Subject: Arm therapy machine, first units

Hello,

We are a start-up of physiotherapists working with three stroke clinics. We need a floor-standing powered exoskeleton that moves a patient's right arm while he sits beside it on an ordinary chair. It has four powered axes, three for the shoulder and one for the elbow. The first machines must reach patients this year, and we expect to change details as we learn. We will need about 10 a year, at no more than 15,000 euros each in parts and labour, and we have no money for tooling.

It carries a relaxed arm, counted as 3 kg at the wrist, and holds it still for as long as the therapist likes. We need 80° sideways, 10° behind hanging to 90° in front, an elbow from straight to 100°, and, with the elbow at a right angle, 25° outward and 80° inward rotation. Every joint should manage 20°/s.

The shoulder joint sits 950 to 1,050 mm above the floor, and upper arms measure 300 to 380 mm. Allow 80 mm for forearm length. In reaching exercises only the wrist is guided, and the hand goes 750 mm from the shoulder. Changing patients should take under two minutes.

If the power fails, the arm must not drop. Patient and therapist can each stop the machine, and it must cut out before it pushes the hand with more than 120 N. Patients will lean on it: 300 N down on the hand end must not tip it. IEC 60601-1 applies.

It stands in a dry treatment room. The feet may cover 3.0 by 1.5 m, and the mass may be 85 kg at most. Supply is 230 V, through our usual cords with an IEC 60320 C13 connector; the machine is to be rated at 600 W.

Kind regards

# The design

**What the arm asks of the frame**

I measure x forward from the middle of the tower. The worst pose is a straight, level arm with both length settings right out. The wrist cuff is then up to 0.78 m from the shoulder, so the patient asks 3 kg × 9.81 × 0.78 m = 23 N·m. With the links I estimate 54 N·m about either shoulder axis. The therapist may hold that pose, so rated torque counts, not peak.

Counterweights could carry it. At 0.3 m they would weigh 54 / (9.81 × 0.3) = 18 kg, which takes a machine of about 75 kg past the limit of 85. The motors carry the arm instead, and each therapy axis gets a spring-applied brake.

Leaning decides the base. The shoulder stands at x = 425 and the grip reaches 0.84 m further, to x = 1,263. With front feet under the tower's front rail, at x = 127, 300 N on the grip would need about 70 kg of ballast at the rear feet. So two outriggers, 1,150 mm long, splay at 45° past the chair and put the front feet at x = 791. With the centre of mass at an estimated x = 119, tipping takes 736 N × 672 / 472 = 1,050 N on a rigid base. A 15 mm steel plate under each outrigger carries its moment on into the middle rail, so that the base beam is not twisted alone.

**A frame that can change, and the two settings**

A welded frame would need a jig, and new work for each change. I use sawn 6063 T-slot profile, 40 mm in the lower tier and 60 mm in the moving tier and head. The arm's links are mostly flat 6061 plates, laser-cut, with bearing seats and dowel holes finished on the mill. A changed link is then a new cutting file, which suits both the price and the first year.

The moving tier, the arm and the patient's arm weigh about 350 N. One electric scissor jack lifts 375 N, with little to spare and on one narrow saddle. Two side by side lift 750 N, and their screws lock themselves. They set the shoulder from 940 to 1,060 mm. Four ball guide blocks on four posts guide the tier, and stops at both ends of all four rails keep the jacks from racking it.

A stepper motor sets the upper arm's length through a Tr8×2 screw: 0.3 N·m × 2π × 0.27 / 2 mm = 250 N, against about 120 N asked. Travel is 340 to 480 mm, the long end being for reaching exercises. The short end misses the brief. At the 340 setting the back edge of the sliding fork that carries the elbow stands only 2 mm from the block that ties the arm plates together near the shoulder. For 300 mm, the fork must begin 40 mm nearer the elbow and the carrier on which it slides must end 40 mm further back, with their strength checked, and the fork's heel must be redrawn, as it would meet the level link at 7° behind hanging. The long end then drops to 400 mm, and 838 − 80 = 758 mm still passes 750.

**Three kinds of drive for four axes**

Abduction turns about x through the tower head, where a large sector has room. A 24 mm capstan on a sector of 150 mm pitch radius gives 12.5:1. With a 0.56 N·m motor that alone is 7 N·m. A flat 10:1 planetary stage before it brings 0.56 × 125 × 0.85 = 59 N·m, against 54. Two 1.5 mm ropes pull each way: 59 / 0.15 = 393 N on 2 × 1,350 N, a factor of 6.9. The brake on the capstan's other end has two friction discs. One disc would hold 4.5 × 12.5 = 56 N·m, too thin a margin; two hold 9 × 12.5 = 112 N·m. They make the brake longer, not wider, so its 38 mm radius stays clear of the side beam, 49 mm above the capstan's axis. When it slips the ropes bear 112 / 0.15 = 750 N, still a factor of 3.6. The sector is a forked lever printed in PA12, because two rims, the posts between them and the tensioners' ears then come as one piece. An aluminium hub inside it takes the pin to the C45 shaft.

The same drive at flexion would put a 150 mm sector beside the patient's shoulder. A slim push-rod actuator lies above the link instead, and pushes a horn of 62 mm radius. Its motor drives a ball screw of 2 mm lead through two spur stages, 8.27:1, for 0.1 N·m × 8.27 × 2π / 2 mm × 0.845 = 2,190 N. The lever is 39 mm at 90° and 27.6 mm at 100°, so the actuator still gives 60 N·m at the end of travel. I stop there because the horn reaches dead centre near 120°. At the longest lever flexion runs at 27°/s. The peak of 2,500 N stays under the 2.7 kN of the angular-contact bearings and the 2.9 kN of the screw. At 62 mm that peak would make 155 N·m, so the controller scales the current by the lever.

The elbow takes the same case, motor and bearings. The second stage changes to 28:28 teeth on the same 22.4 mm centres, and the rear cover's lug and the screw's length change too. It gives 665 N × 28 mm = 19 N·m at its least lever; the patient asks 3 × 9.81 × 0.325 = 9.6 N·m, and the forearm link some more. One actuator in two gearings saves set-ups and spares, which the price needs. The gears are hobbed from tempered 42CrMo4.

For rotation, a ring round the upper arm would mean threading a weak arm through it. I put a bought strain-wave actuator of 15 N·m behind the patient's elbow, in the plane of the cuff. With the elbow at 90° its axis is the line of the upper arm. With the cuff rocked right forward the patient asks 3 × 9.81 × 0.28 = 8.2 N·m and the forearm link about 3 more. These 11.2 N·m would overload the next smaller size, of 11 N·m. The brake holds 24 N·m, twice that load. The actuator is 64 mm square and weighs 1.1 kg, 0.4 kg more than the smaller one; 0.48 m from the shoulder that makes 0.4 × 9.81 × 0.48 = 1.9 of the 54 N·m.

**The hand, and everything that can stop the machine**

The gearing hides the patient's force from the motor currents, so cuff and grip hang on a three-axis force sensor alone. Its contacts open at 100 N. They lie in a two-channel relay chain with the therapist's button, a pendant for the patient's free hand and a button in the grip. A straight arm swung far back would meet the tower, so an inductive switch that watches a cam on the flexion shaft also cuts the drives from 15° behind hanging. The therapist's key bridges it for work with a bent elbow.

The forearm slides 90 mm in its tube and is clamped by two screws. An aluminium tray on the legs carries a C14 inlet, a medical 24 V, 600 W supply, drivers and control board. The four servo drivers are limited to 18.5 A together, 444 W. Leads run mostly outside the links and are tied to all but the level link; loops take up the lift, and the sag across the horn stays free.

**Building and servicing it**

The base and legs come first, then the table with its posts, then rails and jacks. The capstan, its motor and brake are built as one frame on the bench, and the moving tier is closed round them. The head, the level link, the upper arm, the elbow and the wrist follow. Both actuators are built on the bench and pinned in last, before the tray, ropes and harness. Each actuator's rear cover comes off to grease the gears, and each outrigger comes off by four screws.

**Against the brief**

- Payload, 3 kg held still: met by calculation in flexion, at 88% of rated torque, at the elbow, at (9.6 + about 3) / 19 = 66%, and in rotation, at 11.2 / 15 = 75%. Not shown in abduction: 54 of 59 N·m leaves 8% on an estimate. The links' moment has to be worked out from their masses, and a stronger gear motor fitted if it is too high.
- Range: met. Abduction reaches 90°, flexion 15° back with a straight arm and 100° forward, rotation 30° and 90°. The elbow reaches 120°, but the controller holds it to 110° with the forearm short and turned out, where the cuff would meet the upper arm.
- Speed: met; flexion is slowest, at 27°/s.
- Shoulder height, forearm and reach: met, with 940 to 1,060 mm, 90 mm and 838 mm.
- Upper arm 300 to 380 mm: missed below 340, where the machine can guide the wrist only.
- Two-minute change: to be tested. Full lift takes at most 24 s, full arm length 9 s, and the forearm clamp's two screws need a hex key.
- Power failure: met by calculation on all four axes. In abduction the brake holds 112 N·m against an estimated 54, in flexion 3,900 N × 27.6 mm = 108 against 54, at the elbow 1,180 N × 28 mm = 33 against about 13, in rotation 24 against 11.2.
- Stop buttons for patient and therapist: met.
- Cut-out under 120 N: set at 100 N; the overrun is to be tested.
- Leaning, 300 N: no tipping by calculation; I estimate about 750 N once the base flexes. To be tested, with the lift's guides and the post feet, which only slot brackets hold; what 300 N × 1.26 m = 380 N·m does to both has to be worked out first. The tower will lean by nearly 2°, and the flexion brake slips at about 120 N on the grip at full reach, and the abduction brake at (112 − 54) / 0.84 = 69 N with the arm out sideways, so the arm is no handrail. The force sensor measures only to 200 N, and 300 N at the grip's end, 0.18 m from its middle, make 300 × 0.18 = 54 N·m; so it has stops that bear 500 N and 60 N·m. The handrail itself is missed: patients need a fixed one on their left, out of the arm's way. Its place beside the chair, and a foot that bears their weight on it, have still to be worked out.
- Feet: met, 2.59 by 1.20 m. Mass: about 75 kg by estimate, to be weighed.
- 230 V and C13 cord: met, by the C14 inlet. 600 W: not shown at the mains. Drives and logic take up to 24 V × (18.5 + 1.7) A = 485 W, so the supply's data sheet must show an efficiency above 81%.
- IEC 60601-1: missed, as ropes, cranks and jacks are uncovered and can pinch. Covers must close off all three, but leave the abduction brake's release lever in reach. Their shape has to be worked out round the sector's swing of 100°, the elbow's of 120° and the lift's 120 mm. The rest is to be tested.
- Price: not costed; parts and labour have still to be priced against 15,000 euros. Profile, flat plates, printed pieces and the shared actuator serve it. No tooling: met, as no piece needs a mould or die of its own. First patients this year: open, until the remaining work has dates.

One more weak spot: the flexion brake slips at 3,900 N, above the bearings' 2.7 kN, so they are inspected after anyone has forced the arm. Bearings for over 3.9 kN must replace them. These are larger, so their seats in the gear case, the screw's end and the seat of the guide tube beside them have to be worked out anew.

The model that follows doesn't yet have the shorter upper arm, the handrail, the covers or the stronger flexion bearings; release waits for all four.

design.py (build123d, millimetres) builds the pieces and their assembly, and ends with product, the parts list, where each made piece names the folder of its shop programs. Its other words: bodies: what moves as one, the first standing still; joins: how the copies of a body hold; joints: a tree, each at 0 in the pose drawn; stops: copies that meet at the end of a range; loops: pins that close a linkage; couples: gears, screws, belts and cables; cables: drawn only; order: each copy with the way it comes from, and how far; show: about six seconds of the product at work; yearly: how many are made in a year; spec: the ratings, loads, sizes and flows of such a product; drives: what moves each axis; tools: tool points with their payload; unit: two parts of one bought reducer or screw. Part 1 of 5:

FILE: design.py
"""Four-axis exoskeleton for arm therapy, set up for the right arm: a T-slot tower and an arm of flat aluminium links."""

from collections import namedtuple
from contextlib import contextmanager
from functools import cache
from math import acos, asin, atan2, cos, degrees, dist, floor, hypot, radians, sin, sqrt, tan

from build123d import *


X, Y, Z = Vector(1, 0, 0), Vector(0, 1, 0), Vector(0, 0, 1)
SIDES = (-1, 1)
CORNERS = [(i, j) for i in SIDES for j in SIDES]


def polar(radius, angle):
    return radius * cos(radians(angle)), radius * sin(radians(angle))


# ---------------------------------------------------------------- standards
PITCH = {2.5: 0.45, 3: 0.5, 4: 0.7, 5: 0.8, 6: 1, 8: 1.25, 10: 1, 16: 1}
TAP_DRILL = {3: 2.5, 4: 3.3, 5: 4.2, 6: 5, 8: 6.8, 16: 15}
CLEAR = {3: 3.4, 4: 4.5, 5: 5.5, 6: 6.6, 8: 9}
CAP_HEAD, BUTTON_HEAD = {2.5: 4.5, 3: 5.5, 4: 7, 5: 8.5, 6: 10, 8: 13}, {3: 5.7, 4: 7.6, 5: 9.5, 6: 10.5, 8: 14}
SUNK_HEAD = 2.24  # ISO 10642 head over thread size
LEAD_IN = 0.5
SLIP, SEAT = 0.03, 0.006  # under and over the bore, on the shaft; a bearing's seat is k5
RING_FIT = 0.01  # a bore in aluminium under its bearing's outer ring, M7
RING_PLAY = 0.02  # a bore that an outer ring slides into, H7
RING_SLIDE = 0.015  # a seat under an inner ring that is drawn up by a screw, g6
OVERSIZE = 0.04  # a bush or a spring pin over its H7 hole
TOUCH = 0.05  # what a stop leaves free at the end of its range
# Screws and threads of the drives and the arm are set with thread locker, but for the forearm's length clamp.
Slot = namedtuple("Slot", "opening lip width depth floor core")
SLOTS = {20: Slot(6.2, 1.8, 11, 3.4, 6.1, 4.2), 30: Slot(8.2, 2.2, 16.5, 5.2, 9, 6.8), 40: Slot(8.2, 3.3, 20, 8.2, 12.3, 6.8)}
Bearing = namedtuple("Bearing", "bore outside width ring shoulder")
BEARINGS = {"6005": Bearing(25, 47, 12, 32, 41), "6204": Bearing(20, 47, 14, 28.6, 41), "6003": Bearing(17, 35, 10, 22.8, 30),
            "6001": Bearing(12, 28, 8, 17.1, 24), "7000": Bearing(10, 26, 8, 15, 22)}
J1_BEARING, J2_BEARING, J4_BEARING = (BEARINGS[size] for size in ("6005", "6003", "6003"))
J1_TAIL_BEARING, J4_TAIL_BEARING = BEARINGS["6204"], BEARINGS["6001"]  # smaller in the bore, so that nothing is driven over another's seat
CAPSTAN_BEARING, SCREW_BEARING = BEARINGS["6001"], BEARINGS["7000"]
Guide = namedtuple("Guide", "rail pitch screw floor block gap holes thread")  # rail: width, height; floor: under a screw's head; block: length, width, its top over the rail's foot
LIFT_GUIDE, ARM_GUIDE = Guide((15, 12.5), 60, 4, 7.2, (57, 34, 24), 4.5, 26, 6), Guide((15, 10), 40, 3, 5.5, (59, 32, 16), 4, 25, 4)  # EG15 and MGN15H ball guides
Key = namedtuple("Key", "width length seat")  # DIN 6885 A, square; the seat's depth in the shaft
CAPSTAN_KEY, WHEEL_KEY, OUTPUT_KEY = Key(3, 16, 1.8), Key(2, 5, 1.2), Key(3, 10, 1.8)
DOWEL, DOWEL_LENGTH, DOWEL_SLOT = 6, 20, (7, 6.02)  # the second dowel of a pair stands in a slot that points at the first
Plug = namedtuple("Plug", "thread reach d high outlet")  # round, to IEC 61076-2, locked by a knurled nut on its socket's thread; one with an outlet is angled
PLUGS = {"Motor plug M17": Plug(17, 10, 21, 50, 0), "Winding plug M12": Plug(12, 9, 15, 27, 30), "Encoder plug M8": Plug(8, 7, 10, 19, 22), "Brake plug M8": Plug(8, 7, 10, 32, 0)}
PLUG_PITCH = 1
ROPE_D, ROPE_LAY, ROPE_WAY, ROPE_SEAT, ROPE_SEAT_DEPTH = 1.5, 1.6, 2, 4.5, 7  # 7x49 stainless, 1350 N, two each way; its pitch on a drum, its cross hole and its swaged end's seat
BRACKETS = {30: (20, 15), 38: (28, 20)}  # leg: width, place of the hole
BRACKET_WALL = 4
END_CAP = 3
END_THREAD, BOLT_SEAT = 22, 13  # a profile's tapped core; depth of the seat for the screw that goes into it
PIVOT, PIVOT_BUSH, EYE_WIDTH = 10, 12, 12  # ISO 7379 shoulder screws in plain bushes
CROSS_PIN = 8

# ---------------------------------------------------------------- tower
BAR = 40  # profile of base and lower tier
BASE_Z = 80
RAILS_X = (-350, -127, 127)
BASE_Y = (-290, 570)
RUNGS_Y = (160, 322)
BASE_BEAM = RAILS_X[2] - RAILS_X[0] + BAR
BASE_RAIL = BASE_Y[1] - BASE_Y[0] - BAR
BASE_RUNG = RAILS_X[1] - RAILS_X[0] - BAR
OUTRIGGER, OUTRIGGER_X, SPLAY = 1150, -15, 45  # they reach past the chair, so that a patient may lean on the arm
GUSSET, GUSSET_SPAN, GUSSET_REACH, GUSSET_TAIL = 15, 80, (150, 220), (130, 190)  # its screws along the base beam, the outrigger and the middle rail
LEG_X, LEG_Y = RAILS_X[2], 215
TABLE_TOP = 535
TABLE_Z = TABLE_TOP - BAR / 2
LEG = TABLE_TOP - BAR - (BASE_Z + BAR / 2)
TABLE_BEAM, TABLE_RAIL, TABLE_TIE = 2 * LEG_X + BAR, 2 * LEG_Y - BAR, 2 * LEG_X - BAR
TIE_Y = BAR / 2  # two ties lie side by side under the jacks
LOWER_POST, LOWER_POST_Y = 255, 175
POST = 60  # profile of middle tier and head
GUIDE_Y = LOWER_POST_Y - BAR / 2  # the face of each lower post that carries a rail
TIER_X, TIER_Y = 105, GUIDE_Y - LIFT_GUIDE.block[2] + POST  # half width and half depth of the middle tier
TIER_BOTTOM, TIER_TOP = 770, 960
WINDOW_X = TIER_X - POST
MIDDLE_POST = TIER_TOP - TIER_BOTTOM - END_CAP
SIDE_BEAM = 2 * (TIER_Y - POST)
LOWER_BEAM_Z, UPPER_BEAM_Z = 815, TIER_TOP - POST / 4
HEAD_TOP = 1200
HEAD_POST = HEAD_TOP - TIER_TOP - END_CAP
SLOT_OFF = POST / 4  # a slot's place beside the middle of a 60 face
AXIS_Z = 1040

# ---------------------------------------------------------------- J1, abduction
J1_RANGE, J1_RATIO = (-10, 90), 12.5
J1_CAPSTAN_PITCH, J1_GAP = 24, 1  # the gap leaves the ropes free between the rims
SECTOR_R = (J1_RATIO * J1_CAPSTAN_PITCH - ROPE_D) / 2
SECTOR_SPAN, SECTOR_PLATE = (-88, 34), 14  # each cheek of the fork is a sector
SECTOR_POST_R, SECTOR_POST_AT, SECTOR_WINDOW_R, SECTOR_WINDOW_AT = 135, (-79, -27, 25), 98, (-62, -27, 8)
HUB_D, HUB_WIDTH, HUB_BOLT_R = 66, 30, 24
HUB_SLEEVE, HUB_FLANGE_D, HUB_FLANGE = 36, 58, 6  # the metal hub inside the fork
SECTOR_X = HUB_WIDTH / 2 + SECTOR_PLATE
EAR_AT, EAR_LENGTH, EAR_HEIGHT, EAR_HOLE, SECTOR_CORNER = 94, 12, 14, 9, 8  # a tensioner's ear on the sector's edge
CAPSTAN_ANGLE, CAPSTAN_CENTRES = 12, (J1_RATIO + 1) * J1_CAPSTAN_PITCH / 2 + J1_GAP
CAPSTAN_Z, CAPSTAN_Y = (a - b for a, b in zip((AXIS_Z, 0), polar(CAPSTAN_CENTRES, CAPSTAN_ANGLE)))
HANGER, HANGER_BOLT, HANGER_R = 12, 16, 30  # plates that carry capstan, motor and brake
HANGER_X = WINDOW_X - HANGER
BRIDGE, BRIDGE_WIDTH, BRIDGE_DROP, BRIDGE_BOLT, BRIDGE_DOWEL = 12, 48, 42, 7, 18  # ties both hangers into one frame
FLAT_MOTOR_D, J1_GEAR, GEARBOX_D, GEARBOX, GEARBOX_BOLT_R = 90, 10, 62, 29, 22  # a flat planetary stage before the motor
BRAKE_D, BRAKE, BRAKE_BOLT_R, UNIT_PILOT = 76, 40, 33, 3  # power-off brake; it and the gearbox have their pilots in the bearings' bores
GEARBOX_BOLTS = [polar(GEARBOX_BOLT_R, a) for a in (90, 210, 330)]
BRAKE_BOLTS = [polar(BRAKE_BOLT_R, a) for a in (60, 180, 300)]
CAPSTAN_DRUM = 2 * HANGER_X - 2
J1_LANE = (HUB_WIDTH + SECTOR_PLATE) / 2
J1_ANCHORS = {1: (J1_LANE - 6, 5 * 360), -1: (J1_LANE + 6, -1.5 * 360)}  # each cheek has a rope each way: its place along the drum, and the angle at which it ends
CAPSTAN_END, CAPSTAN_TAIL, CAPSTAN_KEY_X = 66, 10, 56  # a keyed tail at each end, for gearbox and brake
HOUSING_HEIGHT, HOUSING_FLANGE, HOUSING_BOSS, HOUSING_LENGTH, HOUSING_BOLT_Z = 28, 8, 58, 104, 42
HOUSING_X = TIER_X + HOUSING_HEIGHT
HOUSING_SEAT_X = HOUSING_X - J1_TAIL_BEARING.width
HOUSING_PILOT, HOUSING_SPIGOT, SHAFT_PASSAGE = 32, 2, 28  # the spigot sits in a bore of the head post, and sets the axis's height
NIPPLE_Z = 12
SHAFT_CAP_D, SHAFT_CAP, SHAFT_CAP_END, SHAFT_SPACER_D, HUB_SEAT = 27, 52, 10, 31, 22
ROOT_X, ROOT_LENGTH = 138, 54
J1_SHAFT_X = 1 + SHAFT_CAP_END - HOUSING_X - SHAFT_CAP
STOP_R, STOP_PIN, STOP_SLEEVE, SLEEVE_LENGTH = 45, 10, 16, 12
STOP_ANGLE = 90 - sum(J1_RANGE) / 2
STOP_BUSH_D, STOP_BUSH, STOP_BUSH_FLOOR = 16, 14, 8  # screwed into a slot, it ends a travel
STOP_DOWN, STOP_OUT = polar(STOP_R, STOP_ANGLE + J1_RANGE[0])
STOP_BUSH_Z = STOP_DOWN + sqrt(((STOP_SLEEVE + STOP_BUSH_D) / 2 + TOUCH) ** 2 - (STOP_OUT - SLOT_OFF) ** 2)  # above and below the axis

# ---------------------------------------------------------------- lift: two scissor jacks raise the middle tier between the lower posts
LIFT_RANGE = (-100, 20)  # the shoulder is set from 940 to 1060 above the floor
RUNNER_Z, RUNNER_PLATE, RUNNER_BOLTS, RUNNER_BOLT_Z = 725, 10, (-90, -25, 25, 90), TIER_BOTTOM + SLOT_OFF  # a plate at each end of the tier carries two guide blocks
LIFT_RAIL = LIFT_RANGE[1] - LIFT_RANGE[0] + LIFT_GUIDE.block[0] - 1
LIFT_RAIL_Z = RUNNER_Z + sum(LIFT_RANGE) / 2
LIFT_STOP = (LIFT_GUIDE.block[1], 16, 12)  # lies across each end of a rail, which keeps it square to the guide block
LIFT_PLATE, LIFT_PLATE_SIZE, LIFT_BOLTS = 10, (204, 72), [(i * (TIER_X - SLOT_OFF), j * 25) for i, j in CORNERS]  # lies between the jacks' saddles and the tier
JACK_X, JACK_TOP = 50, LOWER_BEAM_Z - POST / 4 - LIFT_PLATE
JACK_FOOT, JACK_FLARE, JACK_FOOT_BOLT = (84, 76, 3), (50, 58, 26), 34  # the pressed foot at its sole, and where its flare ends
JACK_ARM, JACK_DEPTH, JACK_WALL, JACK_WEB_END, JACK_PLAY = 150, 26, 2.5, 22, 0.2
JACK_WIDTHS = {"lower": 43, "upper": 43 - 2 * (JACK_WALL + JACK_PLAY)}  # the upper channel nests in the lower
JACK_PIVOT_Y, JACK_PIVOT_Z, JACK_PIN, JACK_SADDLE = 15, 22, 10, 6
JACK_RISE = (JACK_TOP - TABLE_TOP) / 2 - JACK_PIVOT_Z  # of each arm
JACK_SCREW, JACK_LEAD, JACK_KNUCKLE, JACK_GEARBOX, JACK_MOTOR = 12, 2.5, 22, (44, 36), (36, 54)  # the gear motor sits on the far knuckle


def jack_reach(lift):
    """From a jack's middle to its knuckles."""
    return JACK_PIVOT_Y + sqrt(JACK_ARM ** 2 - (JACK_RISE + lift / 2) ** 2)


def jack_angle(lift):
    return degrees(asin((JACK_RISE + lift / 2) / JACK_ARM))


JACK_SCREW_LENGTH = round(2 * jack_reach(LIFT_RANGE[0]) + JACK_KNUCKLE)

# ---------------------------------------------------------------- J2, flexion
SHOULDER_X = 425
SLOPE = 34  # of the upper arm, below level
FLEXION = (-30, 100)  # from hanging; the horn nears dead centre at the upper end
J2_RANGE = tuple(a - (90 - SLOPE) for a in FLEXION)
LINK_HEIGHT, LEVEL_PLATE, ROOT_WIDTH = 50, 12, 54
LEVEL_Y = ROOT_WIDTH / 2 + LEVEL_PLATE
ROOT_BOLTS = [(ROOT_LENGTH / 2 + i * 15, j * 14) for i, j in CORNERS]
ROOT_DOWELS = [ROOT_LENGTH / 2 + i * 19 for i in SIDES]  # under the trapezoid plates
TRAPEZOID, TRAPEZOID_TOP, TRAPEZOID_CROWN = 6, 84, 31
ANCHOR = (22, 68)  # on the trapezoid plate
GUARD, GUARD_BOLT, GUARD_GAP, GUARD_TRIP = (30, 48, 10), 9, 4, -15  # a safety switch loses sight of its cam at this flexion, before a straight arm can reach the tower
CAM_R, CAM_HUB_R, CAM_Y = LINK_HEIGHT / 2, 15, ROOT_WIDTH / 2 - 1
GUARD_X = -CAM_R - GUARD_GAP - GUARD[0] / 2
ARM_PLATE, ARM_HEIGHT, ARM_LENGTH, ARM_INSIDE = 8, 48, 290, LEVEL_Y + 3
NEAR_PLATE = 15
ARM_Y, NEAR_Y = ARM_INSIDE + ARM_PLATE, ARM_INSIDE + NEAR_PLATE
SPARE_HOLES = [(239 + i * 15, 0) for i in SIDES] + [(239, j * 12) for j in SIDES]
HORN_R, HORN_ANGLE = 62, 135
HORN = polar(HORN_R, HORN_ANGLE)
HORN_SPACER_D = round(2 * polar(HORN_R, HORN_ANGLE + FLEXION[1] - 90)[1] - LINK_HEIGHT - TOUCH, 1)  # lands on the level plates at full flexion
J2_COLLAR, J2_END = 22, 16  # the shaft's ends pass freely through its bearings

# ---------------------------------------------------------------- upper arm: s along it, n across it; a stepper motor sets its length
ELBOW_S, ARM_RANGE = 470, (-130, 10)  # from 340 to 480
BLOCK_TO, BLOCK_BOLTS = 116, [(s, n) for s in (56, 108) for n in (-16, 16)]  # four screws draw inner plate, block, carrier and standoffs together
FORK_INSIDE, FORK_PLATE, FORK_FROM, FORK_SLOT_N, FORK_SLOT_WIDTH = 18, 12, 248, 15, 5.5
FORK_Y = FORK_INSIDE + FORK_PLATE
CARRIER, CARRIER_HEIGHT, CARRIER_TO, CARRIER_Y = 15, 42, 326, FORK_INSIDE - ARM_GUIDE.block[2]  # it reaches into the fork, and holds the guide block on its far face
STANDOFF_D, ARM_STANDOFF = 14, ARM_INSIDE + CARRIER_Y - CARRIER
SLIDE_PINS_S, SLIDE_PIN, SLIDE_PIN_LENGTH = (268, 320), 5, 28  # two pins run in each slot, and stop the fork at its ends
ARM_BLOCK_S = sum(SLIDE_PINS_S) / 2
ARM_RAIL, ARM_RAIL_S = 204, ARM_BLOCK_S - sum(ARM_RANGE) / 2 - 1
HARNESS_S = 82  # where the leads go down between the standoffs
SCREW_N, LEAD_SCREW, LEAD, LEAD_SCREW_FROM = 52, 8, 2, 226
STEPPER_S, STEPPER, STEPPER_LENGTH, STEPPER_END, STEPPER_BOLT, STEPPER_PILOT, STEPPER_SHAFT = 441, 42, 52, 10, 15.5, 22, (5, 22)  # NEMA 17
BRACKET_FROM, BRACKET_FOOT, BRACKET_BACK, GUSSET_FROM, GUSSET_TOP, GUSSET_WALL = 387, 8, 6, 421, 75, 6
BRACKET_BOLTS_S, EDGE_Y = (393, 406), FORK_Y - FORK_PLATE / 2  # the first pair also holds the pillow block
BRACKET_TOP = LINK_HEIGHT / 2 + BRACKET_FOOT
PILLOW, PILLOW_D, PILLOW_FOOT, PILLOW_RING, PILLOW_COLLAR = 12, 24, 5, 14, 6
COUPLING_D, COUPLING, COUPLING_S = 19, 25, 406
LEAD_SCREW_LENGTH = COUPLING_S + COUPLING / 2 - LEAD_SCREW_FROM
NUT_S, NUT_WALL, NUT_FOOT_FROM, NUT_FOOT, NUT_WIDTH, NUT_BLOCK_BOLTS = 244, 12, 208, 6, 26, (214, 230)  # behind the home sensor
LEAD_NUT_D, LEAD_NUT, LEAD_NUT_FLANGE, LEAD_NUT_BOLT = 10.2, 10, (22, 3.5), 8  # the usual flange nut for Tr 8
DOG_S, DOG, DOG_BOLT = 330, (34, 10), 11  # a low block on the slotted plate carries the home sensor's magnet
SENSOR_S, SENSOR_BOLT = 250, 21

# ---------------------------------------------------------------- J4, elbow
ELBOW_COLLAR, CRANK_SEAT = 20, 15
ELBOW_BEND, ELBOW_RANGE = 86, (0, 120)
J4_RANGE = tuple(a - ELBOW_BEND for a in ELBOW_RANGE)
HEEL, HEEL_R, HEEL_ROOT, HEEL_FOOT, HEEL_NECK = (218, -72), {-1: 10, 1: 14}, 318, 26, 16  # both plates of the fork run out in a pointed heel, which carries the elbow's actuator
SWIVEL, SWIVEL_BALL, SWIVEL_RING, SWIVEL_FIT = Bearing(8, 16, 8, 10.2, 13.5), 13, 5, 0.03  # ISO 12240 GE 8, which lets the heel flex under the actuator
CRANK_R, CRANK_ANGLE, CRANK_PLATE, CRANK_GAP, CRANK_HUB, NEAR_CRANK_Y = 60, -138, 8, 22, 22, 37
CRANK = polar(CRANK_R, CRANK_ANGLE)
CRANK_END = [(*CRANK, 10), (-47, -68, 6), (-36, -81, 6), (-10, -68, 6)]  # the broad end of both cranks: centres and radii of its corners
BUFFER_R, BUFFER_ANGLE, BUFFER_D, BUFFER, LOBE_R = 41, -112, 24, 20, 48  # a urethane buffer on the cranks lands on a lobe of the heel bracket at each end of the elbow's range
BUFFER_AT = polar(BUFFER_R, BUFFER_ANGLE)
FAR_CRANK_Y = NEAR_CRANK_Y + CRANK_PLATE + CRANK_GAP
ELBOW_DRIVE_Y = FAR_CRANK_Y - CRANK_GAP / 2
HEEL_STUD = ELBOW_DRIVE_Y + SWIVEL.width / 2 - FORK_Y

# ---------------------------------------------------------------- J3, rotation: u along the forearm, w toward the patient's arm
# Its drive sits behind the patient's elbow, in the plane of the cuff, so that it needs no ring round his arm: with the elbow bent, its axis is the line of his upper arm.
J3_RANGE, WRIST_Y = (-30, 90), 118  # outward, inward; turned fully out, the tube clears the stepper motor at every bend of the elbow
ROLL_DRIVE, ROLL_DRIVE_LENGTH, ROLL_PILOT, ROLL_JOURNAL, ROLL_FLANGE, ROLL_THREAD = 64, 66, 42, 36, 40, 9
ROLL_BOLTS, ROLL_FLANGE_BOLTS = ([(i * a, j * a) for i, j in CORNERS] for a in (22.5, 10))
ROLL_BRACKET, ROLL_BRACKET_HALF, ROLL_EAR, ROLL_EAR_U, ROLL_NOTCH = 12, 31, 17, 37, (13, 8)  # the notch clears the elbow's end screw
ROLL_FOOT = FAR_CRANK_Y + CRANK_PLATE - WRIST_Y
ROLL_STOP_R, ROLL_STOP_ANGLE = 26.5, 52  # a screw head under the tube lands on one of two on the bracket
ROLL_STOP = polar(ROLL_STOP_R, ROLL_STOP_ANGLE)
ROLL_STOPS = [polar(ROLL_STOP_R, ROLL_STOP_ANGLE + end + side * 2 * degrees(asin((CAP_HEAD[5] + TOUCH) / 2 / ROLL_STOP_R))) for side, end in zip(SIDES, J3_RANGE)]

# ---------------------------------------------------------------- forearm and wrist
TUBE_WIDE, TUBE_HIGH, TUBE_WALL, TUBE_FROM, TUBE_TO, TUBE_W = 60, 30, 2, -25, 215, 33
TUBE_UNDER = TUBE_W - TUBE_HIGH / 2
TUBE_INSIDE = (TUBE_WIDE - 2 * TUBE_WALL, TUBE_HIGH - 2 * TUBE_WALL)
TUBE_PLUG, SHOE = (-2 * TUBE_FROM, *(size - 0.3 for size in TUBE_INSIDE)), 50
FOREARM_ADJUST, SLIDE, SLIDE_FROM, SLIDE_TO, SLIDE_CLAMPS = 90, 8, 72, 284, (82, 106)
SLIDE_W = TUBE_UNDER + TUBE_WALL
BOX_U, BOX_LENGTH, BOX_WIDTH, BOX_HEIGHT, FORCE_SENSOR = 254, 60, 44, 30, 34  # cuff and grip hang on the sensor alone
BOX_BOLTS = [(i * 23, j * 15) for i, j in CORNERS]
WRIST_W, WRIST_PLATE, WRIST_HALF = SLIDE_W + SLIDE + BOX_HEIGHT + FORCE_SENSOR, 8, 37
SMALL_BAR = 20
CUFF_POST_U, CUFF_POST_W, CUFF_POST = 172, 52, 60
CUFF_R, CUFF_WIDTH, CUFF_WALL, CUFF_TILT = 32, 40, 4, 25  # it rocks on a small hinge, and lies along the forearm that it holds
CUFF_FOOT, CUFF_FOOT_SPAN, CUFF_PIN_U, CUFF_PIN_UP, CUFF_PIN = 6, (-28, 30), -9, 11, 6  # the hinge's foot, from the middle of its post, and the pin over it
LUG, LUG_R, LUG_GAP = 8, 6, 0.6  # a wave washer in each gap keeps the empty cuff as it was left
SADDLE, SADDLE_WIDTH, SADDLE_UNDER, SADDLE_TOP, SADDLE_BOLT = 38, 20, 2, 7, 14.5
SADDLE_WINDOW = (21, LUG + 2 * LUG_GAP, 2.2)  # length, width and corner
CUFF_Z = SADDLE_TOP + CUFF_WALL + CUFF_R  # from the pin to the middle of the wrist
CUFF_SWING = degrees(asin((CUFF_PIN_UP - 1 - TOUCH) / hypot(SADDLE / 2 - 1, SADDLE_UNDER + 1)) + atan2(SADDLE_UNDER + 1, SADDLE / 2 - 1))  # the saddle's ends land on the foot
CUFF_RANGE = [round(side * CUFF_SWING - CUFF_TILT, 1) for side in SIDES]
STRUT, STRUT_WIDTH, STRUT_ENDS = 3, 11, ((196, CUFF_POST_W + CUFF_POST + CUFF_FOOT / 2), (241, WRIST_W - FORCE_SENSOR + 7))  # braces the hinge's foot against the sensor's case, its measuring side
GRIP_U, GRIP_POST, GRIP_D, GRIP, GRIP_FLOOR, GRIP_BORE = 243, 55, 32, 95, 10, 15
GRIP_DOWEL, GRIP_DOWEL_Y, GRIP_LEAD_U = 70, 9.5, 5.8  # one dowel keys plate, post and grip; it and the lead lie in the post's slots
BUTTON = 16  # the stop button under the patient's thumb, M16 x 1

# ---------------------------------------------------------------- push-rod actuators: z from the rear pin, x toward the motor
MODULE, PINION_TEETH, WHEEL_TEETH, SHIFT, BACKLASH = 0.8, 14, 35, 0.3, 0.06  # the first of two spur stages; the wheels' shift is negative
Stage = namedtuple("Stage", "pinion wheel shift")
OUTPUTS = {"shoulder": Stage(13, 43, 0.4), "elbow": Stage(28, 28, 0)}  # the second stages share one centre distance
CLUSTER_X = MODULE * (OUTPUTS["shoulder"].pinion + OUTPUTS["shoulder"].wheel) / 2
MOTOR_X = CLUSTER_X + MODULE * (PINION_TEETH + WHEEL_TEETH) / 2
PINION, WHEEL, WHEEL_BOSS, WHEEL_BORE, OUTPUT_HUB, END_FLOAT = 6, 6, 0.5, 6, 15, 0.25
GEAR_JOURNAL, GEAR_BUSH_D, GEAR_BUSH = 4, 8, 4
CASE_WIDTH, COVER_FROM, CASE_FROM, CASE_TO = 40, 9, 18, 58
GEARS_TO, MOTOR_FACE, GUIDE_FROM, GUIDE_TO = 31, 36, 50, 191
SCREW_SHOULDER = GEARS_TO + 2 * SCREW_BEARING.width + 2  # the screw's bearings stand back to back on a land of the case
PINION_FROM = CASE_FROM + END_FLOAT
FRONT_BUSH = PINION_FROM + PINION + WHEEL + END_FLOAT
CASE_BOLTS = [(x, y) for x in (-15.5, MOTOR_X + 15.5) for y in (-15.5, 15.5)]
SLIM_MOTOR_D, SLIM_MOTOR, SLIM_MOTOR_PILOT, SLIM_MOTOR_SHAFT, SHAFT_FLAT = 35, 55, 12, 4, 0.4
SLIM_BRAKE, SLIM_END = 14, 14  # the black end behind the motor: power-off brake and encoder
SLIM_BOLT_R = 13
SLIM_MOTOR_BOLTS = [polar(SLIM_BOLT_R, a) for a in (-90, 0, 90)]
GUIDE_TUBE, GUIDE_WALL, NOSE, NOSE_LAP = 25, 1.5, 30, 5
BALL_SCREW, SCREW_LEAD, BALL_SCREW_FROM, BALL_NUT_D, BALL_NUT, NUT_THREAD = 12, 2, 12, 20, 16, 7.5
ROD_D, ROD_THREAD, EYE_NECK, EYE_SHANK = 20, 16, 12, 8
SPACER_D = 14


def stroke(anchor, radius, angle, swing):
    """Pin to pin as drawn, and at both ends of the swing of a crank about the origin."""
    return [dist(anchor, polar(radius, angle + a)) for a in (0, *swing)]


J2_STROKE = stroke((ROOT_X + ANCHOR[0] - SHOULDER_X, ANCHOR[1]), HORN_R, HORN_ANGLE - SLOPE, J2_RANGE[::-1])
J4_STROKE = stroke((HEEL[0] - ELBOW_S, HEEL[1]), CRANK_R, CRANK_ANGLE + ELBOW_BEND, J4_RANGE)
SWINGS = {"shoulder": (-8, 1), "elbow": (-3, 5)}  # of the actuators about their rear pins
OVERRUN = 4  # what the ball nut has left when the elbow lands on its buffer
NUT_BACK = floor(J4_STROKE[1] - SCREW_SHOULDER - OVERRUN)  # from the eye to the back of the ball nut
ROD = NUT_BACK - EYE_NECK - BALL_NUT
BALL_SCREW_TO = {"shoulder": GUIDE_TO, "elbow": round(J4_STROKE[2] - NUT_BACK + BALL_NUT + OVERRUN)}

# ---------------------------------------------------------------- electrics: x along the tray, y up it
TRAY, TRAY_Z, TRAY_HEIGHT, TRAY_FLANGE, TRAY_FLANGE_LENGTH, TRAY_EAR = 2, 285, 330, 18, 370, 150
TRAY_BOLTS = [(i * LEG_Y, j * 125) for i, j in CORNERS]
UNITS = {"Servo driver": ((44, 70, 18), [(0, -28), (0, 18)], [(x, 85) for x in (-150, -100, -50, 0)]),  # size, screws, places
         "Set-up driver": ((70, 70, 18), [(-25, 0), (25, 0)], [(80, 85)]),
         "Shunt regulator": ((41, 94, 26), [(0, -35), (0, 30)], [(162, 100)]),
         "Power supply": ((200, 105, 41), [(i * 75, j * 30) for i, j in CORNERS], [(85, -40)]),
         "Contactor": ((45, 50, 34), [(0, -16), (0, 16)], [(60, -128), (12, -128)]),
         "Fuse block": ((70, 40, 26), [(-25, 0), (25, 0)], [(-50, -128)]),
         "Safety relay": ((90, 36, 34), [(-35, 0), (35, 0)], [(-138, -141)])}
LEDGES = {name: -1 if name == "Power supply" else 1 for name in UNITS}  # the edge that has the terminals
BOARD_AT, BOARD_SIZE, BOARD_THICK, STANDOFF = (-108, -40), (150, 100), 1.6, 8
BOARD_BOLTS = [(i * (BOARD_SIZE[0] / 2 - 5), j * (BOARD_SIZE[1] / 2 - 5)) for i in (-1, 0, 1) for j in SIDES]
AXIS_COLUMNS, DRIVER_ROW, ENCODER_ROW, SERVICE_ROW, MODULE_X = (-50, -20, 20, 50), 43, 32, -42, -45
SERVICE_PLUGS = {**{name: (x, SERVICE_ROW) for name, x in (("supply", -61), ("home", -30), ("relay", -14), ("wrist", 18), ("first coil", 42), ("second coil", 58))},
                 "brake feed": (42, -8), "brake": (58, -8)}  # all that the safety relay switches lies at the end away from the supply
INLET_AT, INLET_HOLE, INLET_BOLT, EARTH_AT = (150, -128), (48, 28), 20, (100, -128)  # IEC 60320 C14 with switch and fuses
BOND_AT = (170, 25)  # the stud of the frame's own earth lead
COVER_AT, COVER_SIZE, COVER_WALL, COVER_BOLTS = (135, -117), (98, 86, 60), 2.5, [(-43, -37), (44, 17.5)]  # over all that is live
INLET_SOCKET, SOCKET_X, CONNECTOR = (24, 19, 16), -10, 44
DUCT, DUCT_BOLT, STOP_BOLT = 25, 70, 35
PENDANT_AT, PENDANT_D, PENDANT, PENDANT_OFF, HOLDER, HOLDER_BOLT = (SLOT_OFF - TIER_X, TIER_Y, 860), 36, 90, 29, 24, 26  # the stop button for the patient's free hand
BUNDLE, BUNDLE_OFF, LEAD_PAIR = 19.5, 13, 10

# ================================================================ features
Feature = namedtuple("Feature", "kind at way d depth")
FEATURES = []  # the holes of the piece that was built last, for its programs
UP = (Align.CENTER, Align.CENTER, Align.MIN)


def aim(at, way, across=None):
    """A place whose z points along way, and its x along across."""
    return Location(Plane(origin=Vector(at), z_dir=Vector(way), x_dir=across))


def _sink(at, way, d, depth, start=0.0, end_d=None):
    with Locations(aim(Vector(at) + way * start, way)):
        if end_d is None:
            Cylinder(d / 2, depth, align=UP, mode=Mode.SUBTRACT)
        else:
            Cone(d / 2, end_d / 2, depth, align=UP, mode=Mode.SUBTRACT)


def _point(at, way, d, depth):
    _sink(at, way, d, d / 2 / tan(radians(59)), depth, 0)


def drilled(at, way, d, depth):
    """A plain hole right through."""
    FEATURES.append(Feature("drill", Vector(at), way, d, depth))
    _sink(at, way, d, depth)


def reamed(at, way, d, depth):
    """An H7 hole right through, with a lead-in."""
    FEATURES.append(Feature("ream", Vector(at), way, d, depth))
    _sink(at, way, d, depth)
    _sink(at, way, d + 2 * LEAD_IN, LEAD_IN, 0, d)


def pinned(at, way, d, depth):
    """An H7 hole across a round piece."""
    FEATURES.append(Feature("pin", Vector(at), way, d, depth))
    _sink(at, way, d, depth + 2, -1)


def threaded(at, way, size, depth):
    """A thread right through, or in a profile's core."""
    FEATURES.append(Feature("thread", Vector(at), way, size, depth))
    _sink(at, way, size, depth)


def tapped(at, way, size, depth):
    """A blind thread, drilled three pitches deeper."""
    FEATURES.append(Feature("tap", Vector(at), way, size, depth))
    _sink(at, way, size, depth)
    _sink(at, way, TAP_DRILL[size], depth + 3 * PITCH[size])
    _point(at, way, TAP_DRILL[size], depth + 3 * PITCH[size])


def blind(at, way, d, depth):
    """A plain hole that ends in the drill's point."""
    FEATURES.append(Feature("blind", Vector(at), way, d, depth))
    _sink(at, way, d, depth)
    _point(at, way, d, depth)


def countersunk(at, way, size, depth):
    """A clearance hole for an ISO 10642 screw."""
    FEATURES.append(Feature("countersink", Vector(at), way, size, depth))
    _sink(at, way, CLEAR[size], depth)
    _sink(at, way, SUNK_HEAD * size, (SUNK_HEAD - 1) * size / 2, 0, size)


def counterbored(at, way, d, depth):
    """A flat seat for a screw's head."""
    FEATURES.append(Feature("counterbore", Vector(at), way, d, depth))
    _sink(at, way, d, depth)


def bored(at, way, d, depth):
    """A fine-bored seat with a flat floor and a lead-in."""
    FEATURES.append(Feature("bore", Vector(at), way, d, depth))
    _sink(at, way, d, depth)
    _sink(at, way, d + 2 * LEAD_IN, LEAD_IN, 0, d)


def dowel_slot(at, depth):
    """Right through a flat piece, and longer along x."""
    with BuildSketch() as slot:
        with Locations(at):
            SlotOverall(*DOWEL_SLOT)
    extrude(slot.sketch, depth, mode=Mode.SUBTRACT)


def key_seat(key, d, z):
    """A seat with round ends, on the +x side of a shaft along z."""
    with BuildSketch(Plane(origin=(d / 2 - key.seat, 0, z), x_dir=Z, z_dir=X)) as seat:
        SlotOverall(key.length, key.width)
    return seat.sketch


def keyway_top(key, d):
    return d / 2 + key.width - key.seat + 0.2


def keyway(key, d, z=0):
    """The section of the way that a hub has for its key."""
    with BuildSketch(Plane.XY.offset(z)) as way:
        Rectangle(keyway_top(key, d), key.width, align=(Align.MIN, Align.CENTER))
    return way.sketch


def flank_normal(a, b):
    """The outward normal of the edge that runs from one circle (x, y, radius) to the next."""
    (x0, y0, r0), (x1, y1, r1) = a, b
    return Vector(*polar(1, degrees(atan2(y1 - y0, x1 - x0) - acos((r0 - r1) / hypot(x1 - x0, y1 - y0)))))


def outline(*corners):
    """Straight edges, anticlockwise, tangent to circles (x, y, radius); a negative radius makes a hollow corner."""
    lines = []
    for a, b in zip(corners, corners[1:] + corners[:1]):
        lines.append(Edge.make_line(*[Vector(x, y) + flank_normal(a, b) * r for x, y, r in (a, b)]))
    arcs = [Edge.make_tangent_arc(a @ 1, a % 1, b @ 0) for a, b in zip(lines, lines[1:] + lines[:1]) if (a @ 1 - b @ 0).length > 1e-6]
    return Face(Wire(lines + arcs))


def half_section(*steps, bore=0, edge=LEAD_IN):
    """Half a turned piece, for revolving: (diameter, length) from z = 0 up, with every outer edge chamfered."""
    sizes, points, z = [0, *(d for d, _ in steps), 0], [], 0
    for k, (d, length) in enumerate(steps, 1):
        r = d / 2
        points += [(r - edge, z), (r, z + edge)] if edge and sizes[k - 1] < d else [(r, z)]
        z += length
        points += [(r, z - edge), (r - edge, z)] if edge and sizes[k + 1] < d else [(r, z)]
    mouth = min(edge, 0.3)
    inside = [(bore / 2 + mouth, z), (bore / 2, z - mouth), (bore / 2, mouth), (bore / 2 + mouth, 0)] if bore and edge else [(bore / 2, z), (bore / 2, 0)]
    with BuildSketch(Plane.XZ) as half:
        Polygon(*points, *inside, align=None)
    return half.sketch


@cache
def slot_section(cell, across=1, high=1):
    """A T-slot profile of across x high square cells."""
    slot, half = SLOTS[cell], cell / 2
    root, web = slot.width / 2 - (slot.floor - slot.depth), half - slot.width / 2 - cell / 20
    groove = [(root, slot.floor), (slot.width / 2, slot.depth), (slot.width / 2, slot.lip), (slot.opening / 2, slot.lip), (slot.opening / 2, 0)]
    void = [(root, slot.floor), (root + slot.floor - web, web), (half - slot.lip, web), (half - slot.lip, 0)]
    with BuildSketch() as section:
        RectangleRounded(cell * across, cell * high, cell / 20)
        for i in range(across):
            for j in range(high):
                centre = Pos((i - (across - 1) / 2) * cell, (j - (high - 1) / 2) * cell)
                for turn, outer in ((0, j == high - 1), (90, i == 0), (180, j == 0), (270, i == across - 1)):
                    side = [(x, half - down) for x, down in (groove if outer else void)]
                    with Locations(centre * Rot(0, 0, turn)):
                        Polygon(*side, *[(-x, y) for x, y in side[::-1]], align=None, mode=Mode.SUBTRACT)
                with Locations(centre):
                    Circle(slot.core / 2, mode=Mode.SUBTRACT)
        if across == high == 2:
            Rectangle(cell / 3, cell / 3, mode=Mode.SUBTRACT)
        if cell == BAR:
            with GridLocations(cell * across - 10, cell * high - 10, 2, 2):
                RectangleRounded(6, 6, 1, mode=Mode.SUBTRACT)
    return section.sketch


def bolt_way(at, way):
    """A counterbored hole across a 40 profile, for the screw that holds the next one."""
    counterbored(at, way, 14, BOLT_SEAT)
    drilled(at, way, CLEAR[8], BAR)


def tapped_ends(length):
    threaded((0, 0, 0), Z, 8, END_THREAD)
    threaded((0, 0, length), -Z, 8, END_THREAD)


# ================================================================ frame
def make_base_beam():
    with BuildPart() as beam:
        extrude(slot_section(BAR), BASE_BEAM)
        for x in RAILS_X:
            bolt_way((BAR / 2, 0, x - RAILS_X[0] + BAR / 2), -X)
    return beam.part


def make_base_rail():
    start = BASE_Y[0] + BAR / 2
    with BuildPart() as rail:
        extrude(slot_section(BAR), BASE_RAIL)
        tapped_ends(BASE_RAIL)
        for y in RUNGS_Y:
            bolt_way((-BAR / 2, 0, y - start), X)
        for y in (-LEG_Y, LEG_Y):
            bolt_way((0, -BAR / 2, y - start), Y)
    return rail.part


def make_base_rung():
    with BuildPart() as rung:
        extrude(slot_section(BAR), BASE_RUNG)
        tapped_ends(BASE_RUNG)
    return rung.part


def make_outrigger():
    with BuildPart() as outrigger:
        extrude(Pos(0, 0, -2 * BAR) * slot_section(BAR, 2), OUTRIGGER + 2 * BAR)
        split(bisect_by=Plane(origin=(0, 0, 0), z_dir=(-sin(radians(SPLAY)), 0, cos(radians(SPLAY)))))
    return outrigger.part


def on_gusset(x, y):
    """A place under the base, measured from an outrigger's root, as it lies along and across that outrigger."""
    return tuple(Vector(x, y).rotate(Axis.Z, -SPLAY))[:2]


GUSSET_RAIL, GUSSET_EDGE, GUSSET_NOTCH = RAILS_X[1] - OUTRIGGER_X, 14, 12
GUSSET_BOLTS = {"beam": [on_gusset(i * GUSSET_SPAN, -BAR / 2) for i in SIDES],
                "rail": [on_gusset(GUSSET_RAIL, -tail) for tail in GUSSET_TAIL],
                "outrigger": [(reach, i * BAR / 2) for reach in GUSSET_REACH[::-1] for i in SIDES]}


def make_outrigger_plate():
    """Carries the outrigger's moment under the base beam into the middle rail. Its notch leaves a leg's screw free."""
    beam, rail, outrigger = GUSSET_BOLTS.values()
    corners = [(x, y, GUSSET_EDGE) for x, y in (*rail, beam[1], *outrigger[:2], beam[0])]
    with BuildPart() as plate:
        extrude(outline(*corners, (*on_gusset(GUSSET_RAIL, BASE_Y[0] - BAR / 2 + LEG_Y), -GUSSET_NOTCH)), GUSSET)
        for x, y in beam + rail + outrigger:
            drilled((x, y, GUSSET), -Z, CLEAR[6], GUSSET)
    return plate.part


def make_leg():
    with BuildPart() as leg:
        extrude(slot_section(BAR), LEG)
        threaded((0, 0, 0), Z, 8, END_THREAD)
    return leg.part


def make_table_beam():
    with BuildPart() as beam:
        extrude(slot_section(BAR), TABLE_BEAM)
        for i in SIDES:
            bolt_way((BAR / 2, 0, TABLE_BEAM / 2 + i * LEG_X), -X)
    return beam.part


def make_table_rail():
    with BuildPart() as rail:
        extrude(slot_section(BAR), TABLE_RAIL)
        tapped_ends(TABLE_RAIL)
        for j in SIDES:
            bolt_way((BAR / 2, 0, TABLE_RAIL / 2 + j * TIE_Y), -X)
    return rail.part


def make_table_tie():
    with BuildPart() as tie:
        extrude(slot_section(BAR), TABLE_TIE)
        tapped_ends(TABLE_TIE)
    return tie.part


def make_lower_post():
    with BuildPart() as post:
        extrude(slot_section(BAR), LOWER_POST)
    return post.part


def make_middle_post():
    with BuildPart() as post:
        extrude(slot_section(POST // 2, 2, 2), MIDDLE_POST)
    return post.part


def make_cross_member():
    with BuildPart() as member:
        extrude(slot_section(POST // 2, 2, 2), 2 * WINDOW_X)
    return member.part


def make_side_beam():
    with BuildPart() as beam:
        extrude(slot_section(POST // 2, 2), SIDE_BEAM)
    return beam.part


def make_head_post():
    with BuildPart() as post:
        extrude(slot_section(POST // 2, 2, 2), HEAD_POST)
        bored((POST / 2, 0, AXIS_Z - TIER_TOP), -X, HOUSING_PILOT, POST)
    return post.part

# ================================================================ J1
def make_bearing_housing():
    with BuildPart() as housing:
        with BuildSketch():
            RectangleRounded(HOUSING_LENGTH, POST, 14)
        extrude(amount=HOUSING_FLANGE)
        Cylinder(HOUSING_BOSS / 2, HOUSING_HEIGHT, align=UP)
        Cylinder((HOUSING_PILOT - SLIP) / 2, HOUSING_SPIGOT, align=(Align.CENTER, Align.CENTER, Align.MAX))
        Hole(SHAFT_PASSAGE / 2)
        with Locations((0, 0, HOUSING_FLANGE / 2)):  # room for grease
            Cylinder(J1_BEARING.shoulder / 2, HOUSING_HEIGHT, align=UP, mode=Mode.SUBTRACT)
        bored((0, 0, HOUSING_HEIGHT), -Z, J1_BEARING.outside + RING_PLAY, HOUSING_X - HOUSING_SEAT_X)
        tapped((HOUSING_BOSS / 2, 0, NIPPLE_Z), -X, 4, 4)
        drilled((HOUSING_BOSS / 2, 0, NIPPLE_Z), -X, 2, (HOUSING_BOSS - J1_BEARING.shoulder) / 2 + 1)
        for i, j in CORNERS:
            drilled((i * HOUSING_BOLT_Z, j * SLOT_OFF, HOUSING_FLANGE), -Z, CLEAR[6], HOUSING_FLANGE)
    return housing.part


def make_abduction_shaft():
    """Stepped up from the tail, so that each bearing and the hub meet only their own seat."""
    ends = (J1_SHAFT_X, -SECTOR_X, HOUSING_SEAT_X - 1, ROOT_X + ROOT_LENGTH)
    sizes = (J1_TAIL_BEARING.bore - RING_SLIDE, HUB_SEAT - SLIP, J1_BEARING.bore + SEAT)
    with BuildPart() as shaft:
        revolve(half_section(*[(d, b - a) for d, a, b in zip(sizes, ends, ends[1:])]), Axis.Z)
        tapped((0, 0, 0), Z, 8, 18)
        for x, d in ((0, HUB_SEAT), (ROOT_X + ROOT_LENGTH / 2, J1_BEARING.bore)):
            pinned((d / 2, 0, x - J1_SHAFT_X), -X, CROSS_PIN, d)
    return shaft.part


def make_shaft_cap():  # its screw, set to 0.5 N m, takes the play out of both bearings
    with BuildPart() as cap:
        revolve(half_section((SHAFT_CAP_D, SHAFT_CAP)), Axis.Z)
        bored((0, 0, SHAFT_CAP), -Z, J1_TAIL_BEARING.bore + 0.1, SHAFT_CAP - SHAFT_CAP_END)
        countersunk((0, 0, 0), Z, 8, SHAFT_CAP_END)
    return cap.part


def make_shaft_spacer():
    with BuildPart() as spacer:
        revolve(half_section((SHAFT_SPACER_D, ROOT_X - HOUSING_SEAT_X - J1_BEARING.width), bore=J1_BEARING.bore + 0.1), Axis.Z)
    return spacer.part


HUB_BOLTS = [polar(HUB_BOLT_R, a) for a in (45, 135, 225, 315)]


def make_sector_hub():
    with BuildPart() as hub:
        revolve(half_section((HUB_FLANGE_D, HUB_FLANGE), (HUB_SLEEVE, 2 * SECTOR_X - HUB_FLANGE - 0.5), bore=HUB_SEAT), Axis.Z)
        for x, y in HUB_BOLTS:
            drilled((x, y, 0), Z, CLEAR[5], HUB_FLANGE)
        pinned((HUB_SLEEVE / 2, 0, SECTOR_X), -X, CROSS_PIN, HUB_SLEEVE)
    return hub.part


def sector_edge(side):
    """The sector's straight edge: its angle, its way toward the rim, and its way out."""
    angle = SECTOR_SPAN[side > 0] - side * degrees(asin(HUB_D / 2 / SECTOR_R))
    return angle, Vector(*polar(1, angle)), Vector(*polar(1, angle + side * 90))


def tensioner_seat(side, cheek):
    _, along, out = sector_edge(side)
    return along * (EAR_AT - EAR_LENGTH / 2) + out * (HUB_D / 2 + EAR_HOLE) + Z * cheek * J1_LANE


def make_abduction_fork():
    """One forked lever: two cheeks on a round boss. The ropes run on the cheeks' rims."""
    tips = [polar(SECTOR_R, a) for a in SECTOR_SPAN]
    heels = [tuple(sector_edge(side)[2] * HUB_D / 2)[:2] for side in SIDES]
    middle, half, root = sum(SECTOR_SPAN) / 2, EAR_LENGTH / 2, 4.5
    flank = [(half + 10, -2, 2), (half + root, root, -root), (half - 1, EAR_HEIGHT - 1, 1)]
    with BuildPart() as lever:
        with BuildSketch() as face:
            with BuildLine():
                ThreePointArc(tips[0], polar(SECTOR_R, middle), tips[1])
                Line(tips[1], heels[1])
                ThreePointArc(heels[1], polar(HUB_D / 2, middle + 180), heels[0])
                Line(heels[0], tips[0])
            make_face()
            fillet(face.vertices().sort_by_distance((0, 0, 0))[-2:], SECTOR_CORNER)
            for side in SIDES:
                angle, along, out = sector_edge(side)
                add(Pos(along * EAR_AT + out * HUB_D / 2) * Rot(0, 0, angle + side * 90 - 90) * outline(*flank, *[(-x, y, r) for x, y, r in flank[::-1]]))
            with Locations(*[polar(SECTOR_WINDOW_R, a) for a in SECTOR_WINDOW_AT]):
                Circle(21, mode=Mode.SUBTRACT)
        for z in (-SECTOR_X, HUB_WIDTH / 2):
            extrude(Pos(0, 0, z) * face.sketch, SECTOR_PLATE, Z)
        Cylinder(HUB_D / 2, HUB_WIDTH)
        with Locations(*[polar(SECTOR_POST_R, a) for a in SECTOR_POST_AT]):
            Cylinder(7, HUB_WIDTH)
        bored((0, 0, -SECTOR_X), Z, HUB_FLANGE_D + 0.6, HUB_FLANGE)
        bored((0, 0, HUB_FLANGE - SECTOR_X), Z, HUB_SLEEVE + 0.2, 2 * SECTOR_X - HUB_FLANGE)
        drilled((HUB_D / 2 + 1, 0, 0), -X, CROSS_PIN + 2, HUB_D + 2)  # lets the hub's pin through
        for x, y in HUB_BOLTS:
            drilled((x, y, SECTOR_X), -Z, CLEAR[5], 2 * SECTOR_X)
        drilled((*polar(STOP_R, STOP_ANGLE), SECTOR_X), -Z, STOP_PIN + 0.2, 2 * SECTOR_X)
        for side, cheek in CORNERS:
            drilled(tensioner_seat(side, cheek), sector_edge(side)[1], CLEAR[4], EAR_LENGTH)
            counterbored(tensioner_seat(side, cheek), sector_edge(side)[1], 5, 8)  # for a heat-set insert
    return lever.part


def make_stop_pin():
    length = SLEEVE_LENGTH + 2 * SECTOR_X
    with BuildPart() as pin:
        revolve(half_section((STOP_SLEEVE - 2, 2), (STOP_PIN - SLIP, length)), Axis.Z)
        tapped((0, 0, 2 + length), -Z, 5, 10)
    return pin.part


def make_stop_bush():
    with BuildPart() as bush:
        revolve(half_section((STOP_BUSH_D, STOP_BUSH)), Axis.Z)
        drilled((0, 0, STOP_BUSH), -Z, CLEAR[6], STOP_BUSH)
        counterbored((0, 0, STOP_BUSH), -Z, 11, STOP_BUSH - STOP_BUSH_FLOOR)
    return bush.part


def rope_anchor(centre, entry, rim):
    """A rope's way across a drum from the side that entry points to, and the seat of its swaged end."""
    blind(centre - entry * rim, entry, ROPE_SEAT, ROPE_SEAT_DEPTH)
    drilled(centre - entry * rim, entry, ROPE_WAY, 2 * rim)


def make_abduction_capstan():
    rim, journal = (J1_CAPSTAN_PITCH - ROPE_D) / 2, CAPSTAN_BEARING.width
    end = [(CAPSTAN_TAIL - SLIP, CAPSTAN_END - HANGER_X - journal), (CAPSTAN_BEARING.bore + SEAT, journal), (CAPSTAN_BEARING.ring - 2, HANGER_X - CAPSTAN_DRUM / 2)]
    with BuildPart() as capstan:
        revolve(Pos(0, 0, -CAPSTAN_END) * half_section(*end, (2 * rim, CAPSTAN_DRUM), *end[::-1]), Axis.Z)
        for side in SIDES:
            extrude(key_seat(CAPSTAN_KEY, CAPSTAN_TAIL, side * CAPSTAN_KEY_X), CAPSTAN_KEY.width, mode=Mode.SUBTRACT)
        for plate, side in CORNERS:
            rope_anchor(Z * plate * J1_ANCHORS[side][0], -side * X, rim)
    return capstan.part


HANGER_BOLTS = [(i * HANGER_BOLT, UPPER_BEAM_Z - CAPSTAN_Z) for i in SIDES]
BRIDGE_BOLTS, BRIDGE_DOWELS = ([(i * x, -BRIDGE_DROP) for i in SIDES] for x in (BRIDGE_BOLT, BRIDGE_DOWEL))


def hanger_outline():
    top, foot = [(x, y, 11) for x, y in HANGER_BOLTS], [(x, y, 8) for x, y in BRIDGE_DOWELS]
    return outline(top[1], top[0], (*BRAKE_BOLTS[1], 7), *foot, (0, 0, HANGER_R))


def hanger_holes(inner, way):
    """What both hangers share; inner is the face toward the capstan, and way leads into it."""
    bored(Z * inner, way, CAPSTAN_BEARING.outside + RING_PLAY, CAPSTAN_BEARING.width + 0.1)
    bored(Z * inner, way, CAPSTAN_BEARING.shoulder, HANGER)
    for x, y in HANGER_BOLTS:
        drilled((x, y, inner), way, CLEAR[6], HANGER)
    reamed((*BRIDGE_DOWELS[0], inner), way, DOWEL, HANGER)
    dowel_slot(BRIDGE_DOWELS[1], HANGER)
    for x, y in BRIDGE_BOLTS:
        countersunk((x, y, HANGER - inner), -way, 5, HANGER)


def make_motor_hanger():
    with BuildPart() as hanger:
        extrude(hanger_outline(), HANGER)
        hanger_holes(0, Z)
        for x, y in GEARBOX_BOLTS:
            countersunk((x, y, 0), Z, 5, HANGER)
    return hanger.part


def make_bearing_hanger():
    with BuildPart() as hanger:
        extrude(hanger_outline(), HANGER)
        hanger_holes(HANGER, -Z)
        for x, y in BRAKE_BOLTS:
            threaded((x, y, HANGER), -Z, 4, HANGER)
    return hanger.part


def make_hanger_bridge():
    with BuildPart() as bridge:
        Box(BRIDGE_WIDTH, BRIDGE, 2 * HANGER_X)
        for x, _ in BRIDGE_DOWELS:
            reamed((x, 0, HANGER_X), -Z, DOWEL, 2 * HANGER_X)
        for x, _ in BRIDGE_BOLTS:
            for k in SIDES:
                tapped((x, 0, k * HANGER_X), -k * Z, 5, 15)
    return bridge.part


# ================================================================ lift
def block_holes(guide):
    return [(i * guide.holes / 2, j * guide.holes / 2) for i, j in CORNERS]


def rail_holes(guide, length):
    count = floor((length - 10) / guide.pitch) + 1
    return [(k - (count - 1) / 2) * guide.pitch for k in range(count)]


def make_runner_plate():
    """Heights are taken from its guide blocks. Its arch clears the jacks when they are low."""
    ear, top = LIFT_GUIDE.holes / 2, RUNNER_BOLT_Z - RUNNER_Z
    half = [(LEG_X - ear - 32, top - 42, -15), (LEG_X - ear, -ear, 7), (LEG_X + ear, -ear, 7), (LEG_X + ear, ear, 7), (RUNNER_BOLTS[-1], top, 12)]
    with BuildPart() as plate:
        extrude(outline(*half, *[(-x, y, r) for x, y, r in half[::-1]]), RUNNER_PLATE)
        for x in RUNNER_BOLTS:
            drilled((x, top, RUNNER_PLATE), -Z, CLEAR[6], RUNNER_PLATE)
        for i in SIDES:
            for x, y in block_holes(LIFT_GUIDE):
                drilled((i * LEG_X + x, y, RUNNER_PLATE), -Z, CLEAR[4], RUNNER_PLATE)
    return plate.part


SADDLE_BOLTS = [(i * JACK_X, j * JACK_PIVOT_Y) for i, j in CORNERS]


def make_lift_plate():
    with BuildPart() as plate:
        with BuildSketch():
            RectangleRounded(*LIFT_PLATE_SIZE, 8)
        extrude(amount=LIFT_PLATE)
        for x, y in SADDLE_BOLTS:
            countersunk((x, y, LIFT_PLATE), -Z, 6, LIFT_PLATE)
        for x, y in LIFT_BOLTS:
            drilled((x, y, LIFT_PLATE), -Z, CLEAR[6], LIFT_PLATE)
    return plate.part


def make_lift_stop():
    wide, high, thick = LIFT_STOP
    with BuildPart() as stop:
        with BuildSketch():
            RectangleRounded(wide, high, 1)
        extrude(amount=thick)
        drilled((0, 0, thick), -Z, CLEAR[6], thick)
    return stop.part


# ================================================================ level link and J2
def make_root_block():
    with BuildPart() as block:
        Box(LINK_HEIGHT, ROOT_WIDTH, ROOT_LENGTH, align=UP)
        bored((0, 0, ROOT_LENGTH), -Z, J1_BEARING.bore + SEAT + SLIP, ROOT_LENGTH)
        reamed((LINK_HEIGHT / 2, 0, ROOT_LENGTH / 2), -X, CROSS_PIN, LINK_HEIGHT)
        for j in SIDES:
            for along, up in ROOT_BOLTS:
                tapped((up, j * ROOT_WIDTH / 2, along), -j * Y, 6, 14)
        for along in ROOT_DOWELS:
            reamed((0, ROOT_WIDTH / 2, along), -Y, DOWEL, ROOT_WIDTH)
    return block.part


def make_level_plate():
    back, half = ROOT_X - SHOULDER_X, LINK_HEIGHT / 2
    with BuildPart() as plate:
        extrude(outline((0, 0, half), (back + 2, half - 2, 2), (back + 2, 2 - half, 2)), LEVEL_PLATE)
        Hole(J2_BEARING.shoulder / 2)
        bored((0, 0, LEVEL_PLATE), -Z, J2_BEARING.outside - RING_FIT, J2_BEARING.width)
        for along, up in ROOT_BOLTS:
            drilled((back + along, up, LEVEL_PLATE), -Z, CLEAR[6], LEVEL_PLATE)
        reamed((back + ROOT_DOWELS[0], 0, LEVEL_PLATE), -Z, DOWEL, LEVEL_PLATE)
        dowel_slot((back + ROOT_DOWELS[1], 0), LEVEL_PLATE)
        for i in SIDES:  # for the safety switch
            tapped((GUARD_X + i * GUARD_BOLT, 0, 0), Z, 3, 7)
    return plate.part


def make_trapezoid_plate():
    half = LINK_HEIGHT / 2
    with BuildPart() as plate:
        extrude(outline((2, 2 - half, 2), (ROOT_LENGTH - 2, 2 - half, 2), (ROOT_LENGTH - 6, half, 6), (TRAPEZOID_CROWN, TRAPEZOID_TOP - 3, 3), (2, TRAPEZOID_TOP - 2, 2)), TRAPEZOID)
        for along, up in ROOT_BOLTS:
            drilled((along, up, TRAPEZOID), -Z, CLEAR[6], TRAPEZOID)
        reamed((*ANCHOR, TRAPEZOID), -Z, PIVOT, TRAPEZOID)
    return plate.part


def make_flexion_shaft():
    collar, journal = 2 * (LEVEL_Y - J2_BEARING.width), (J2_BEARING.bore + SEAT, J2_BEARING.width - 0.5)
    near, far = ((J2_END - SLIP, y - LEVEL_Y) for y in (NEAR_Y, ARM_Y))
    with BuildPart() as shaft:
        revolve(half_section(near, journal, (J2_COLLAR - SLIP, collar), journal, far, edge=0.3), Axis.Z)
        tapped((0, 0, 0), Z, 8, 16)
        tapped((0, 0, NEAR_Y + ARM_Y - 1), -Z, 8, 16)
    return shaft.part


def make_flexion_spacer():
    with BuildPart() as spacer:
        revolve(half_section((J2_COLLAR, ARM_INSIDE - LEVEL_Y), bore=J2_END + 0.1, edge=0.3), Axis.Z)
    return spacer.part


def make_switch_cam():
    """The safety switch conducts only while it sees this steel rim. The cam is turned on its shaft until the notch drops the switch at the set flexion, and locked there."""
    thick = GUARD[2]
    with BuildPart() as cam:
        with BuildSketch() as disc:
            Circle(CAM_R)
            Rectangle(CAM_R, CAM_R, align=(Align.MIN, Align.MIN), mode=Mode.SUBTRACT)
            Circle(CAM_HUB_R)
            fillet(disc.vertices(), 1)
        extrude(amount=thick)
        reamed((0, 0, thick), -Z, J2_COLLAR, thick)
        threaded((-CAM_R, 0, thick / 2), X, 5, CAM_R - J2_COLLAR / 2 + LEAD_IN)
    return cam.part


def arm_outline(length):
    half = ARM_HEIGHT / 2
    return outline((0, 0, half), (length - 1, 1 - half, 1), (length - 1, half - 1, 1), (20, half + 30, -30), (*HORN, 12))


def arm_holes(face, way, thick):
    reamed((0, 0, face), way, J2_END, thick)
    reamed((*HORN, face), way, PIVOT, thick)
